We need a cable manager for the people who fit out and look after data rooms: a 2U horizontal finger duct with a cover, screwed to the front of a 19-inch rack above or below a patch panel or switch. Today their patch cords hang across the ports. Figure on 12,000 a year. It has to suit any EIA-310 rack: 482.6 mm wide, no more than 88.9 mm high, screw centres 465.1 x 76.2 mm, M6 or 12-24 screws, 450 mm clear between the posts. Cabinet doors leave us 140 mm in front of the posts. One person has to hold it up while driving the screws, so keep it under 1.5 kg.

It should take at least 90 Cat6 cords of 6 mm at half fill, laid in without unplugging them. The odd 7.5 mm cord may need a push. No port should be more than 30 mm sideways from a way out, and a bundle of 24 cords must be able to go through to the back of the rack at several points. Nothing may nick the cords where they turn. Allow for 40 N of cords, counting what hangs off it, with no permanent bend. The cover must open by hand, upward or downward, at least 90 degrees, stay open while both hands are busy, and come right off without tools. An edge should let go at 10 to 40 N. Buyers ask for V-0 plastics, and resellers want a flat spot on the front for a name, 70 x 15 mm.

We do sheet metal, welding, machining, moulding, extrusion and finishing ourselves, and have the usual toolmakers, foundries and fastener suppliers around us.

**Design reasoning**

## What the cords ask for

A 6 mm cord has a section of 28.3 mm². Ninety at half fill need 90 x 28.3 / 0.5 = 5,090 mm². A full duct weighs about 20 N in cords, and hanging bundles can double that. I size for 50 N, above the 40 N asked, because the load sits well ahead of the rack screws.

A loose bundle of 24 cords, 60% filled, is 6 x √(24/0.6) = 38 mm thick. That sets the least height of any opening to the rear.

## Dividing 2U and 140 mm

The finger rows lie 33 mm above and below the middle. They can't go much further out: the cover's catches reach 10.9 mm beyond the row, to 43.9 mm, and half of 2U is 44.45 mm. Fingers 9 mm high leave 57 mm clear between the rows.

The required area then needs 5,090 / 57 = 89 mm of depth. I give 108 mm from panel to cover, and 99 mm behind the tongues that keep cords in. The cover's face is 112.2 mm ahead of the posts.

| Choice | Alternative | Why it loses | Taken |
|---|---|---|---|
| Fingers | Bent from the panel's steel | Cords turn over 2 mm sheet, 1 mm radius at best; a thick cord can't spring them apart easily | Moulded fingers with 4.5 mm round sides |
| Finger pitch | 88.9 mm | A port can be 44 mm from a gap; the limit is 30 | 44.45 mm, at most 22.2 mm away |
| Finger pitch | 22.2 mm | 10 mm shafts leave 12 mm, two cords abreast | 44.45 mm, 34.45 mm between shafts |
| Row | One moulding | Works, but is 441.5 mm long and needs a mould and press to match | Strips of seven and three fingers, the longer 308 mm |
| Strip fixing | Screws or rivets | Twelve to fit, with heads or ends in the cord channel | Snap onto a flange |
| Cover | Pinned hinge on one edge | Opens one way only | Snap hinge on both edges |
| Cover | Plain snap-on lid | Has to be put down somewhere | Snap hinge on both edges |

## A panel with large holes and narrow necks

The panel is one 2 mm steel pressing: a web, two ears and two flanges reaching 25 mm forward. Panel and cover share one gauge and weigh 0.50 and 0.57 kg. In 3 mm the steel alone would be 1.6 kg, over the limit.

Three windows of 140 x 50 mm let bundles through. They also save 0.32 kg, without which the duct would miss 1.5 kg.

The price is paid at the ears. The outer windows end level with the flanges, so the load passes through four necks between window corner and flange relief. With square corners a neck would be 6 mm wide; a 12 mm corner radius makes it 9.6 mm. The reliefs stop where the bends begin, 31 mm from the middle, so they take no more than they must.

## Fingers that are also the hinge pin

Each finger ends in a crossbar 9 mm in diameter and 38 mm long. Neighbouring bars are 6.45 mm apart, so a 6 mm cord drops through, and for a thicker one the fingers bend sideways. Three bars in each row carry an 18 mm tongue pointing into the channel, which keeps cords in when the cover is open.

The ten bars line up as a broken rod, and that rod is the hinge pin. Four clips on the cover, two to an edge, each grip the ends of two bars. Pull one edge and its clips let go while the other two become the hinge.

One snap must be weak when shut and strong when open, so the bars have two flats under each clip. Shut, a jaw with a 5.5 mm mouth passes 6.05 mm across the flats. Once the cover turns, the mouth faces the full 9 mm and is locked on.

A hump in the jaw then presses on the round bar and brakes the swing. The cover assembly weighs about 6 N with its centre 34 mm from the axis, so the brakes must hold about 200 N·mm between them. The cover's edge meets the finger shafts at about 106 degrees.

## Strips that click onto the flange

Each strip has a forked root: a plate inside the flange, a tab per finger outside. Every other tab has a barb 0.35 mm deep that drops into a punched hole. The fork's slot is 2.0 mm and the coated flange about 2.14 mm, so the tabs stay pressed on and the strip doesn't rock.

Most holes are 10 mm wide for 8 mm barbs, which leaves room for shrinkage. The two beside each joint are 8.4 mm and fix the strips sideways. In the lower row a clip sits right on the joint, so that gap has to be true. The lower row is the upper one turned over, so the same two mouldings serve both.

## Materials and processes at 12,000 a year

| Piece | Per duct | Material | Process | What it asks of the shape |
|---|---|---|---|---|
| Back panel | 1 | Steel DC01, 2 mm | Progressive die, brush, powder coat | Bend radius 1 mm, reliefs at the ears, holes clear of bends |
| Cover | 1 | Steel DC01, 2 mm | Compound die, brush, powder coat | Flat; burr toward the inside |
| Long and short strips | 2 + 2 | ABS V-0 | Injection mould, parted in the fingers' middle plane | Cored fingers, 1 degree of draft, windows under the tabs to form the barbs |
| Hinge clip | 4 | Acetal | Injection mould, drawn along the hinge axis | Near-constant section, 0.5 degree of draft each way |
| Badge | 1 | ABS V-0 | Injection mould | Slim bosses on an even plate |
| Screw 2.9 x 9.5 | 2 | Steel | Bought | Bosses long enough to grip |

The clips are acetal because they are the only springs in the hinge and rub on the bars each time it moves.

## Putting it together

1. Hold the coated panel in a fixture and press on the four strips until they click. A long strip may need about 150 N, an estimate.
2. Set the badge's pegs in the cover and drive two screws from behind.
3. Push the four clips over the cover's edges until their barbs catch.
4. Snap the cover onto the bars and open it once each way.
5. Pull the cover off again and pack it beside the duct, with card between them.

## Check against the brief

- **Rack fit:** met. 482.6 x 88.1 mm; 12 x 7 mm slots on the standard centres; nothing goes behind the posts, and the windows end inside the 450 mm opening.
- **Depth 140 mm:** met, 122.6 mm over the badge.
- **Mass 1.5 kg:** met, 1.31 kg.
- **90 cords:** met. About 100 at the tongues, the tightest place.
- **Cords laid in while plugged:** met for 6 mm with the cover off. While it hangs open, it lies across every gap in that row, and only the other row takes new cords. A 7.5 mm cord should take about 5 N; to be tested.
- **Way out within 30 mm:** met, 22.2 mm.
- **Bundle to the rear:** met, three windows 50 mm high for 38 mm.
- **No nicks:** to be tested. The fingers are well rounded, but the window edges rely on brushing and powder.
- **40 N of cords:** to be tested. At 50 N with the cover open I estimate 127 MPa in the ear necks, against a yield of at least 140. The front would drop about 2.7 mm.
- **Opens 90 degrees both ways:** met, about 106 degrees. It pulls off without tools; the force is to be tested.
- **Stays open:** missed. It should hold from about 55 degrees, but if the plastics run slippery the brakes only just equal the cover's weight. The clips' hump must press harder, by an amount still to be worked out, and the cover will swing more stiffly.
- **Edge lets go at 10 to 40 N:** to be tested, estimated at 16 to 27 N.
- **V-0 plastics:** missed on the four clips, about 5 g each. Acetal burns; I chose it for the spring. The clips must change to an unfilled V-0 nylon 66, whose stiffness shifts with damp, so their snap and brake forces have to be worked out and tested afresh.
- **Name 70 x 15 mm:** met, inside the badge's rim, where the flat is 19.7 mm high across a 70 mm width.

Weak spots:

- A pull at mid height takes the whole cover off, since both edges hold alike.
- Leaning on the open cover can bend the fingers for good, from about 25 N, before the clips let go. This stays open: the finger shafts must be stronger or the open jaws let go sooner, by an amount to be worked out before release.
- The thick finger roots may show sink marks.
- To move the duct, hold the steel panel, not the cover. A jerk could drop the 0.7 kg behind it, so the cover travels off the bars, and a slip in the box tells the fitter to snap it on once the rack screws are in, an extra step.

The model below still has the acetal clips with their present hump. It also has the fingers that leaning on the open cover can bend. Release waits until that is cured and the new clips' forces are proven.

design.py (build123d, millimetres) builds the pieces and their assembly, and ends with product, the parts list, where each made piece names the folder of its shop programs. Its other words: bodies: what moves as one, the first standing still; joins: how the copies of a body hold; joints: a tree, each at 0 in the pose drawn; after: joints that move first; holds_by: the pair that keeps a setting, or hand, or load; stops: copies that meet at the end of a range; followers: pushed along until they touch; order: each copy with the way it comes from, and how far; show: about six seconds of the product at work; stands: false if it is held, hung or bolted down; mounted: what a wall, door or bench holds; limbs: a latch, tab or flap that bends as part of its piece; carries: the load of its use; yearly: how many are made in a year; spec: the ratings, loads, sizes and flows of such a product; tools: tool points with their payload.

FILE: design.py
"""2U horizontal finger duct cable manager. The ears lie on the rack posts at y = 0."""
from math import cos, radians, sin, tan

from build123d import *


# Back panel; the ears are EIA-310, 19 inch, 2U
SHEET, PUNCH_R = 2, 1
PANEL_W, PANEL_H = 482.6, 88.1
SLOT_SPAN_X, SLOT_SPAN_Z, SLOT_L, SLOT_W = 465.1, 76.2, 12, 7
EAR_W, EAR_R = 18.5, 3
DUCT_W = 440
WINDOW_W, WINDOW_H, WINDOW_R, WINDOW_PITCH = 140, 50, 12, 150
ROW_Z = 33  # flanges, fingers and hinge axes, from the middle
FLANGE_REACH, FLANGE_R, BEND_R = 25, 2, 1
RELIEF_Z = 31  # the reliefs end where the bends begin, to leave the ears' necks wide
CATCH_W, CATCH_L, CATCH_Y = 10, 5, -13  # holes in the flanges for the strips' barbs
LOCATE_W = 8.4  # the two holes beside a row's joint are narrower and locate its strips

# Finger strips
PITCH = 44.45
LONG, SHORT = 7, 3  # fingers on a strip; the lower row is the upper one turned over
STRIP_GAP = 3
FINGER_R = 4.5  # half the finger's height, and the radius of its sides and bar
SHAFT_W, SPINE_W, OPENING_R = 10, 5, 5
ROOT_L, ROOT_ANGLE = 23, 17
BAR_Y, BAR_L, BAR_END_R = -103.2, 38, 2.5  # 6.45 between two bars passes a Cat6 cord
# Under each clip the bars have two flats: the jaw passes them when shut, and is locked on the round when open.
FLAT_W, FLAT_FLARE = 30, 30  # their ends slope and guide the clip in
OUTER_FLAT, FLAT_TILT, INNER_FLAT = 1.9, 5, 3.8  # from the axis; the outer one rises to the rear
WALL, ROOT_WALL, GROOVE_W, POCKET_R = 2.6, 3, 3.8, 1
TAB_W, TAB_L, TAB_T = 18, 15, 3.8
TAB_R = {LONG: 2.5, SHORT: 0.8}  # the tabs' noses
# A tab is relieved toward its root and bears near its tip, where the flange's coat lifts it by 0.14.
ROOT_GAP, ROOT_R, LEAD_L, LEAD_H = 0.6, 0.5, 1.5, 0.6
PLATE_L = 21.5
SCALLOP_R, SCALLOP_DEPTH = 6, 3
FIT = 0.2  # a side, between plastic and steel before its powder coat
TAB_BARB_W, TAB_BARB_H = 8, 0.35
BARB_LAND, BARB_PLAY = 0.6, 0.25  # catches of tabs and clips
TONGUE_W, TONGUE_H, TONGUE_T, TONGUE_R = 18, 18, 3.7, 1  # flat cord retainers behind the cover
TONGUES = {LONG: (0, 4), SHORT: (2,)}  # the fingers that carry one
DRAFT, SHUT_OFF, INSIDE_R = 1, 3, 0.7

# Cover
COVER_H, COVER_R = 84, 5
COVER_OFF = 7  # hinge axis to the cover's inner face
NOTCH_W, NOTCH_DEPTH, NOTCH_R = 24, 3, 1  # the clips hide their depth
UPPER_CLIP_X, LOWER_CLIP_X = 3 * PITCH, 2 * PITCH
KEEP_W, KEEP_H, KEEP_Z = 8, 4, 24  # slots for the clips' barbs

# Hinge clip
CLIP_W, CLIP_H, PAD_T, CLIP_R = 22.5, 23, 2, 0.8
CLIP_DRAFT = 0.5
JAW_T, JAW_PLAY, JAW_ROOT_R = 1.8, 0.1, 1.5
JAW_WRAP, LIP_R, LIP_Z = 55, 1.5, 10  # the outer jaw hooks behind the bar, then flares
# The inner jaw humps up to the inner flat: slack when shut, it pinches the round bar and holds the open cover.
HEEL_WRAP, CURL_R, CURL, HUMP_R, HUMP = 65, 2, 44, 6, 52
KEY_W, KEY_T, KEY_NOSE, KEY_TIP = 5.8, 2, 4, 0.8  # a pointed rib that centres the jaw between two bars
CLIP_BARB_H, SLOT_R = 0.8, 0.5  # in the slot for the cover

# Badge
BADGE_W, BADGE_H, BADGE_T, BADGE_R, BADGE_OFF = 88, 37, 3.4, 0.5, 7
RIM_W, RIM_H = 1.3, 0.4  # its raised rim
BOSS_SPAN, BOSS_D, PILOT_D, PILOT_DEPTH = 42, 6, 2.3, 8.2  # screw bosses
PEG_SPAN, POST_D, PEG_D, PEG_L = 24, 3.2, 2.1, 2.5  # shouldered pegs
SCREW_HOLE_D, PEG_HOLE_D = 3.4, 2.5  # in the cover
SCREW_D, SCREW_L, HEAD_D, HEAD_H = 2.9, 9.5, 5.5, 2.4  # thread-forming pan head
TIP_D, TIP_L = 0.6, 2.3

MID = PANEL_H / 2
SPINE_Y = -FLANGE_REACH - FIT
TAB_Y = SPINE_Y + TAB_L  # the tabs' tips
FORK = SHEET / 2  # half the slot that takes the flange
COVER_Y = BAR_Y - COVER_OFF
EDGE = COVER_H / 2 - ROW_Z  # the cover's edge, beyond the hinge axis
STRIP_X = {LONG: -SHORT * PITCH / 2, SHORT: LONG * PITCH / 2}
CLIP_PLACES = [(-UPPER_CLIP_X, 1), (UPPER_CLIP_X, 1), (-LOWER_CLIP_X, -1), (LOWER_CLIP_X, -1)]
ON_MIN, ON_MAX = (Align.CENTER, Align.MIN), (Align.CENTER, Align.MAX)


def finger_xs(count):
    return [(i - (count - 1) / 2) * PITCH for i in range(count)]


JOINT_X = (LONG - SHORT) * PITCH / 2
CATCH_XS = [STRIP_X[n] + x for n in (LONG, SHORT) for x in finger_xs(n)[::2]]
CATCHES = [(x, LOCATE_W if abs(x - JOINT_X) < PITCH else CATCH_W) for x in CATCH_XS]
BOSSES = [(-BOSS_SPAN / 2, 0), (BOSS_SPAN / 2, 0)]
PEGS = [(0, -PEG_SPAN / 2), (0, PEG_SPAN / 2)]


def make_back_panel():
    with BuildPart() as panel:
        # web and flanges
        with BuildSketch(Plane.YZ) as channel:
            Rectangle(FLANGE_REACH, 2 * ROW_Z + SHEET, align=(Align.MAX, Align.CENTER))
            fillet(channel.vertices().group_by(Axis.X)[-1], BEND_R + SHEET)
            with Locations((-SHEET - FLANGE_REACH / 2, 0)):
                RectangleRounded(FLANGE_REACH, 2 * ROW_Z - SHEET, BEND_R, mode=Mode.SUBTRACT)
        extrude(amount=DUCT_W / 2, both=True)
        fillet(panel.edges().filter_by(Axis.Z).group_by(Axis.Y)[0], FLANGE_R)
        # ears
        with BuildSketch(Plane.XZ):
            with GridLocations(PANEL_W - EAR_W, 0, 2, 1):
                RectangleRounded(EAR_W, PANEL_H, EAR_R)
            Rectangle(PANEL_W, 2 * RELIEF_Z)
            with GridLocations(SLOT_SPAN_X, SLOT_SPAN_Z, 2, 2):
                SlotOverall(SLOT_L, SLOT_W, mode=Mode.SUBTRACT)
        extrude(amount=SHEET)
        # cord windows
        with BuildSketch(Plane.XZ):
            with GridLocations(WINDOW_PITCH, 0, 3, 1):
                RectangleRounded(WINDOW_W, WINDOW_H, WINDOW_R)
        extrude(amount=SHEET, mode=Mode.SUBTRACT)
        # catch holes
        for side in (1, -1):
            with BuildSketch():
                for x, width in CATCHES:
                    with Locations((side * x, CATCH_Y)):
                        RectangleRounded(width, CATCH_L, PUNCH_R)
            extrude(amount=side * MID, mode=Mode.SUBTRACT)
    return panel.part


def opening():
    """The room for cords between two fingers."""
    half, floor = (PITCH - SHAFT_W) / 2, SPINE_Y - SPINE_W
    side = [(half - ROOT_L * tan(radians(ROOT_ANGLE)), floor), (half, floor - ROOT_L), (half, BAR_Y + FINGER_R)]
    with BuildSketch() as sketch:
        Polygon(*[(-x, y) for x, y in side], *side[::-1], align=None)
        fillet(sketch.vertices(), OPENING_R)
    return sketch.sketch


def half_round():
    """The section of the rims round the openings, and of the bars' fronts."""
    with BuildSketch() as section:
        Circle(FINGER_R)
        split(bisect_by=Plane.YZ, keep=Keep.BOTTOM)
    return section.sketch


def pocket():
    """The core of a finger: a triangle in the root, a groove along shaft and bar."""
    half, knee, back = SHAFT_W / 2 - WALL, SPINE_Y - SPINE_W - ROOT_L, SPINE_Y - ROOT_WALL
    bar = BAR_Y + GROOVE_W / 2
    side = [(half + (back - knee) * tan(radians(ROOT_ANGLE)), back), (half, knee), (half, bar + WALL),
            (half + WALL, bar), (BAR_L / 2 - WALL, bar), (BAR_L / 2 - WALL, bar - GROOVE_W)]
    with BuildPart() as core:
        with BuildSketch(Plane.XY.offset(WALL - FINGER_R)) as outline:
            Polygon(*[(-x, y) for x, y in side], *side[::-1], align=None)
            fillet(outline.vertices(), POCKET_R)
        extrude(amount=2 * FINGER_R)
        draft(core.faces().filter_by(Axis.Z, reverse=True), Plane.XY.offset(FINGER_R), -DRAFT)
        fillet(core.edges().group_by(Axis.Z)[0], INSIDE_R)
    return core.part


def tab_window():
    """The opening in the plate through which the mould forms a tab's underside, with its relief and lead-in."""
    with BuildPart() as window:
        with BuildSketch(Plane.YZ):
            Polygon((SPINE_Y, -FINGER_R), (TAB_Y, -FINGER_R), (TAB_Y, FORK + LEAD_H), (TAB_Y - LEAD_L, FORK),
                    (SPINE_Y, FORK + ROOT_GAP), align=None)
        extrude(amount=TAB_W / 2, both=True)
        draft(window.faces().filter_by(Axis.X) + window.faces().filter_by(Axis.Y), Plane.XY.offset(FORK + LEAD_H), SHUT_OFF)
        fillet(window.edges().filter_by(Axis.X).sort_by(Axis.Y)[1], ROOT_R)
    return window.part


def finger_strip(count):
    """z = 0 is the fingers' middle plane, and +z faces away from the cords."""
    length, xs = count * PITCH - STRIP_GAP, finger_xs(count)
    fingers = [(x, 0) for x in xs]
    with BuildPart() as tab:
        with BuildSketch(Plane.XY.offset(FORK)):
            with Locations((0, SPINE_Y - WALL / 2)):
                Rectangle(TAB_W, TAB_L + WALL / 2, align=ON_MIN)
        extrude(amount=TAB_T, taper=DRAFT)
        fillet(tab.edges().group_by(Axis.Z)[-1].sort_by(Axis.Y)[-1], TAB_R[count])
    with BuildPart() as barb:
        face = CATCH_Y - CATCH_L / 2 + BARB_PLAY
        with BuildSketch(Plane.YZ):
            Polygon((face, FORK + ROOT_GAP), (face, FORK - TAB_BARB_H), (face + BARB_LAND, FORK - TAB_BARB_H),
                    (TAB_Y - LEAD_L, FORK), align=None)
        extrude(amount=TAB_BARB_W / 2, both=True)
        # its corners follow those of the punched hole
        fillet(barb.edges().filter_by(Axis.Z), PUNCH_R)
    with BuildPart() as flat:
        with BuildSketch(Plane.XZ):
            Trapezoid(FLAT_W, FINGER_R, 90 + FLAT_FLARE, align=ON_MIN)
        extrude(amount=3 * FINGER_R, both=True)
    with BuildPart() as tongue:
        with BuildSketch(Plane.XZ) as blade:
            with Locations((0, WALL - FINGER_R)):
                Trapezoid(TONGUE_W, TONGUE_H + WALL, 90 - DRAFT, rotation=180, align=ON_MIN)
            fillet(blade.vertices().group_by(Axis.Y)[0], TONGUE_W / 2 - 1)
        extrude(amount=TONGUE_T / 2, both=True)
        draft(tongue.faces().filter_by(Axis.Y), Plane.XY, -DRAFT)
        fillet(tongue.edges().filter_by(lambda e: abs(e.center().Y) > 0.5 and e.center().Z < -FINGER_R), TONGUE_R)
    with BuildPart() as rim:
        with BuildSketch(Plane.YZ):
            with Locations((SPINE_Y - SPINE_W + FINGER_R, 0)):
                add(half_round())
        sweep(path=opening().wire())
    with BuildPart() as strip:
        # spine and fingers, with a half-round rim about each opening
        with BuildSketch():
            Rectangle((count + 2) * PITCH, -BAR_Y, align=ON_MAX)
            with GridLocations(PITCH, 0, count + 1, 1):
                add(offset(opening(), FINGER_R, mode=Mode.PRIVATE), mode=Mode.SUBTRACT)
        extrude(amount=FINGER_R, both=True)
        with GridLocations(PITCH, 0, count + 1, 1):
            add(rim.part)
        # tip bars
        with BuildSketch(Plane.YZ):
            with Locations((BAR_Y, 0)):
                add(half_round())
        extrude(amount=length / 2, both=True)
        with Locations((0, BAR_Y)), GridLocations(PITCH, 0, count + 1, 1):
            Box(PITCH - BAR_L, 4 * FINGER_R, 4 * FINGER_R, mode=Mode.SUBTRACT)
        # ends and back of the spine
        with BuildSketch():
            with Locations((0, SPINE_Y)):
                Rectangle(length, -BAR_Y, align=ON_MAX)
        extrude(amount=2 * FINGER_R, both=True, taper=DRAFT, mode=Mode.INTERSECT)
        fillet(strip.faces().filter_by(Axis.X).edges(), BAR_END_R)
        # flats under the clips of either row
        with Locations([(x - STRIP_X[count], BAR_Y) for x, _ in CLIP_PLACES]):
            with Locations(Location((0, 0, OUTER_FLAT), (FLAT_TILT, 0, 0)), Location((0, 0, -INNER_FLAT), (180, 0, 0))):
                add(flat.part, mode=Mode.SUBTRACT)
        # cord retainers
        with Locations([(xs[i], BAR_Y) for i in TONGUES[count]]):
            add(tongue.part)
        # fork: a plate inside the flange, tabs outside it
        with BuildSketch(Plane.XY.offset(-FORK)):
            with Locations((0, SPINE_Y - FIT)):
                Rectangle(length, PLATE_L, align=ON_MIN)
            with Locations([(x, SPINE_Y + PLATE_L + SCALLOP_R - SCALLOP_DEPTH) for x in xs[::2]]):
                Circle(SCALLOP_R, mode=Mode.SUBTRACT)
        extrude(amount=FORK - FINGER_R, taper=DRAFT)
        with Locations(fingers):
            add(tab.part)
            add(tab_window(), mode=Mode.SUBTRACT)
            add(pocket(), mode=Mode.SUBTRACT)
        # a barb under every other tab
        with Locations(fingers[::2]):
            add(barb.part)
    return strip.part


def make_long_strip():
    return finger_strip(LONG)


def make_short_strip():
    return finger_strip(SHORT)


def make_cover():
    with BuildPart() as cover:
        with BuildSketch(Plane.XZ) as blank:
            RectangleRounded(DUCT_W, COVER_H, COVER_R)
            with Locations([(x, side * COVER_H / 2) for x, side in CLIP_PLACES]):
                Rectangle(NOTCH_W, 2 * NOTCH_DEPTH, mode=Mode.SUBTRACT)
            fillet(blank.vertices().filter_by(lambda v: abs(v.X) < UPPER_CLIP_X + NOTCH_W), NOTCH_R)
            with Locations([(x, side * KEEP_Z) for x, side in CLIP_PLACES]):
                RectangleRounded(KEEP_W, KEEP_H, PUNCH_R, mode=Mode.SUBTRACT)
            with Locations(BOSSES):
                Circle(SCREW_HOLE_D / 2, mode=Mode.SUBTRACT)
            with Locations(PEGS):
                Circle(PEG_HOLE_D / 2, mode=Mode.SUBTRACT)
        extrude(amount=SHEET)
    return cover.part


def make_hinge_clip():
    """The origin is on the hinge axis; the jaw opens toward +y, its lip toward +z."""
    bore = FINGER_R + JAW_PLAY
    jaw = bore + JAW_T / 2
    inside, outside = FIT - COVER_OFF, -COVER_OFF - SHEET - FIT
    foot = EDGE - CLIP_H
    lip_y, lip_z = (jaw + LIP_R) * sin(radians(JAW_WRAP)), (jaw + LIP_R) * cos(radians(JAW_WRAP))
    with BuildPart() as key:
        with BuildSketch():
            Polygon((0, -jaw), (KEY_W / 2, -jaw), (KEY_W / 2, 0), (KEY_TIP / 2, KEY_NOSE), (0, KEY_NOSE), align=None)
        extrude(amount=-KEY_T)
        draft(key.faces().filter_by(Axis.Z), Plane.YZ, DRAFT)
    with BuildPart() as clip:
        with BuildSketch(Plane.YZ) as section:
            # pad, bridge and rear leg round the cover's edge
            with Locations((outside - PAD_T, foot)):
                Rectangle(-bore - outside + PAD_T, CLIP_H, align=Align.MIN)
            with Locations((outside, EDGE - NOTCH_DEPTH + FIT)):
                RectangleRounded(inside - outside, CLIP_H, SLOT_R, align=(Align.MIN, Align.MAX), mode=Mode.SUBTRACT)
            fillet(section.vertices().group_by(Axis.Y)[0] + section.vertices().group_by(Axis.Y)[-1], CLIP_R)
            # outer jaw with its lip, and inner jaw
            with BuildLine():
                wrap = CenterArc((0, 0), jaw, 180, -90 - JAW_WRAP)
                flare = TangentArc(wrap @ 1, (lip_y + LIP_R, lip_z), tangent=wrap % 1)
                Line(flare @ 1, (lip_y + LIP_R, LIP_Z))
                offset(amount=JAW_T / 2, side=Side.BOTH)
            make_face()
            with BuildLine():
                heel = CenterArc((0, 0), jaw, 180, HEEL_WRAP)
                curl = JernArc(heel @ 1, heel % 1, CURL_R, CURL)
                JernArc(curl @ 1, curl % 1, HUMP_R, -HUMP)
                offset(amount=JAW_T / 2, side=Side.BOTH)
            make_face()
            for way, radius in ((1, JAW_ROOT_R), (-1, CLIP_R)):
                fillet(section.vertices().sort_by_distance((-bore, way * bore))[0], radius)
        extrude(amount=CLIP_W / 2, taper=CLIP_DRAFT)
        add(key.part)
        mirror(about=Plane.YZ)
        # barb for the cover's slot, on the pad, which a pull presses against the cover
        top = KEEP_Z + KEEP_H / 2 - ROW_Z - BARB_PLAY
        with BuildSketch(Plane.YZ):
            Polygon((outside - FIT, top), (outside - FIT, top - KEEP_H + BARB_LAND),
                    (outside + CLIP_BARB_H, top - BARB_LAND), (outside + CLIP_BARB_H, top), align=None)
        extrude(amount=(KEEP_W - SHEET) / 2, both=True)
    return clip.part


def make_badge():
    """z = 0 lies on the cover, and the face looks toward +z."""
    with BuildPart() as badge:
        with BuildSketch(Plane.XY.offset(BADGE_OFF)):
            Ellipse(BADGE_W / 2, BADGE_H / 2)
        extrude(amount=BADGE_T, taper=DRAFT)
        fillet(badge.edges().group_by(Axis.Z)[-1], BADGE_R)
        with BuildSketch(Plane.XY.offset(BADGE_OFF + BADGE_T)):
            Ellipse(BADGE_W / 2 - RIM_W, BADGE_H / 2 - RIM_W)
        extrude(amount=-RIM_H, mode=Mode.SUBTRACT)
        # bosses, posts, pegs and pilot holes
        with BuildSketch():
            with Locations(BOSSES):
                Circle(BOSS_D / 2)
            with Locations(PEGS):
                Circle(POST_D / 2)
        extrude(amount=BADGE_OFF, taper=-DRAFT)
        back = badge.faces().filter_by(Axis.Z).sort_by(Axis.Z)[-3]
        fillet([e for root in back.inner_wires() for e in root.edges()], INSIDE_R)
        with BuildSketch():
            with Locations(PEGS):
                Circle(PEG_D / 2)
        extrude(amount=-PEG_L, taper=DRAFT)
        with BuildSketch():
            with Locations(BOSSES):
                Circle(PILOT_D / 2)
        extrude(amount=PILOT_DEPTH, taper=DRAFT / 2, mode=Mode.SUBTRACT)
    return badge.part


def make_screw():
    with BuildPart() as screw:
        Cylinder(HEAD_D / 2, HEAD_H, align=(Align.CENTER, Align.CENTER, Align.MIN))
        fillet(screw.edges().group_by(Axis.Z)[-1], HEAD_H / 2)
        Cylinder(SCREW_D / 2, SCREW_L - TIP_L, align=(Align.CENTER, Align.CENTER, Align.MAX))
        with Locations((0, 0, TIP_L / 2 - SCREW_L)):
            Cone(TIP_D / 2, SCREW_D / 2, TIP_L)
    return screw.part


def on_row(x, y, side):
    """A place on the upper (1) or, turned over, the lower (-1) row."""
    return Location((x, y, MID + side * ROW_Z), (0, 90 - 90 * side, 0))


if __name__ == "__main__":
    long_strip, short_strip, clip, screw = make_long_strip(), make_short_strip(), make_hinge_clip(), make_screw()
    assembly = Compound(children=[
        Location((0, 0, MID)) * make_back_panel(),  # Back panel-1
        *[on_row(side * STRIP_X[LONG], 0, side) * long_strip for side in (1, -1)],  # Long strip
        *[on_row(side * STRIP_X[SHORT], 0, side) * short_strip for side in (1, -1)],  # Short strip
        Location((0, COVER_Y, MID)) * make_cover(),  # Cover-1
        *[on_row(x, BAR_Y, side) * clip for x, side in CLIP_PLACES],  # Hinge clip
        Location((0, COVER_Y - SHEET, MID), (90, 0, 0)) * make_badge(),  # Badge-1
        *[Location((x, COVER_Y, MID), (-90, 0, 0)) * screw for x, _ in BOSSES],  # Screw
    ])

SWING = 106  # until the cover's edge meets the fingers
STRIPS = ["Long strip-1", "Long strip-2", "Short strip-1", "Short strip-2"]
CLIPS = [f"Hinge clip-{i}" for i in (1, 2, 3, 4)]
SEATS = ["Long strip-1", "Short strip-1", "Short strip-2", "Long strip-2"]  # under each clip
JAW_LIFT, HEEL_LIFT = 6, 7  # degrees, as the bar passes the lip and turns under the hump
# What bends: name, root (y, z), the corners (y, z) of what lies beyond it, and how far
JAW = "jaw", (-3.5, 4), [(-3.5, KEY_T / 2), (CLIP_H, CLIP_H)], JAW_LIFT
HEEL = "heel", (-FINGER_R, -4), [(-2, -CLIP_H), (CLIP_H, -3)], HEEL_LIFT


def limb(i, name, root, corners, lift):
    (x, side), (y, z) = CLIP_PLACES[i], root
    return {"name": f"{name} {i + 1}", "of": CLIPS[i], "box": [[-CLIP_W, *corners[0]], [CLIP_W, *corners[1]]],
            "at": [x, BAR_Y + y, MID + side * (ROW_Z + z)], "axis": [side if z > 0 else -side, 0, 0], "range": [0, lift]}


LIMBS = [limb(i, *(JAW if side > 0 else HEEL)) for i, (_, side) in enumerate(CLIP_PLACES)]

product = {
    "name": "2U horizontal finger duct cable manager",
    "yearly": 12000,
    "pieces": {
        "Back panel": {"folder": "back_panel", "material": "steel DC01", "finish": "black paint"},
        "Long strip": {"folder": "long_strip", "material": "ABS V0", "finish": "black plastic"},
        "Short strip": {"folder": "short_strip", "material": "ABS V0", "finish": "black plastic"},
        "Cover": {"folder": "cover", "material": "steel DC01", "finish": "black paint"},
        "Hinge clip": {"folder": "hinge_clip", "material": "acetal (POM)", "finish": "black plastic"},
        "Badge": {"folder": "badge", "material": "ABS V0", "finish": "black plastic"},
        "Screw": {"bought": "TAPPING 2.9x9.5"},
    },
    "bodies": {"duct": ["Back panel-1", *STRIPS], "cover": ["Cover-1", *CLIPS, "Badge-1", "Screw-1", "Screw-2"]},
    "joins": [*[[strip, "Back panel-1", "snap"] for strip in STRIPS], *[[clip, "Cover-1", "snap"] for clip in CLIPS],
              *[[clip, strip, "snap"] for clip, strip in zip(CLIPS, SEATS)], ["Hinge clip-3", "Long strip-2", "snap"]],
    # both upper jaws keep the cover shut; it also swings up on the upper bars, and pulls right off when shut
    "joints": [{"name": "open", "type": "hinge", "on": "duct", "moves": "cover", "at": [0, BAR_Y, MID - ROW_Z],
                "axis": [1, 0, 0], "range": [0, SWING], "holds_by": ["jaw 1", "Long strip-1"],
                "after": {"heel 3": HEEL_LIFT, "heel 4": HEEL_LIFT}}],
    "stops": [{"joint": "open", "at": SWING, "between": ["Cover-1", strip]} for strip in SEATS[2:]],
    "limbs": LIMBS,
    "followers": [{"joint": jaw["name"], "between": [jaw["of"], seat], "toward": -1} for jaw, seat in zip(LIMBS, SEATS)],
    "order": [
        {"put": ["Back panel-1"]},
        {"put": STRIPS, "from": [0, -1, 0], "travel": 30},
        {"group": "cover", "steps": [
            {"put": ["Cover-1"]},
            {"put": ["Badge-1"], "from": [0, -1, 0], "travel": 10},
            {"put": ["Screw-1", "Screw-2"], "from": [0, 1, 0], "travel": 15},
            {"put": CLIPS[:2], "from": [0, 0, 1], "travel": 30},
            {"put": CLIPS[2:], "from": [0, 0, -1], "travel": 30}]},
        {"put": ["@cover"], "from": [0, -1, 0], "travel": 30},
    ],
    "show": [{"move": {"open": SWING}, "seconds": 3}, {"move": {"open": 0}, "seconds": 3},
             {"move": {"open": 0}, "seconds": 0.5}],
    "carries": [{"on": ["Long strip-2", "Short strip-2"], "newtons": 50}],
    "stands": False,
    "mounted": ["Back panel-1"],  # by four M6 rack screws, which a swap undoes
    "spec": {"size": [PANEL_W, 122.6, PANEL_H], "grams": 1310, "mates": [["Back panel-1", "rack 19 2U"]],
             "swap": {"pull": [0, -1, 0], "grip": "Back panel-1", "tools": True}},
}
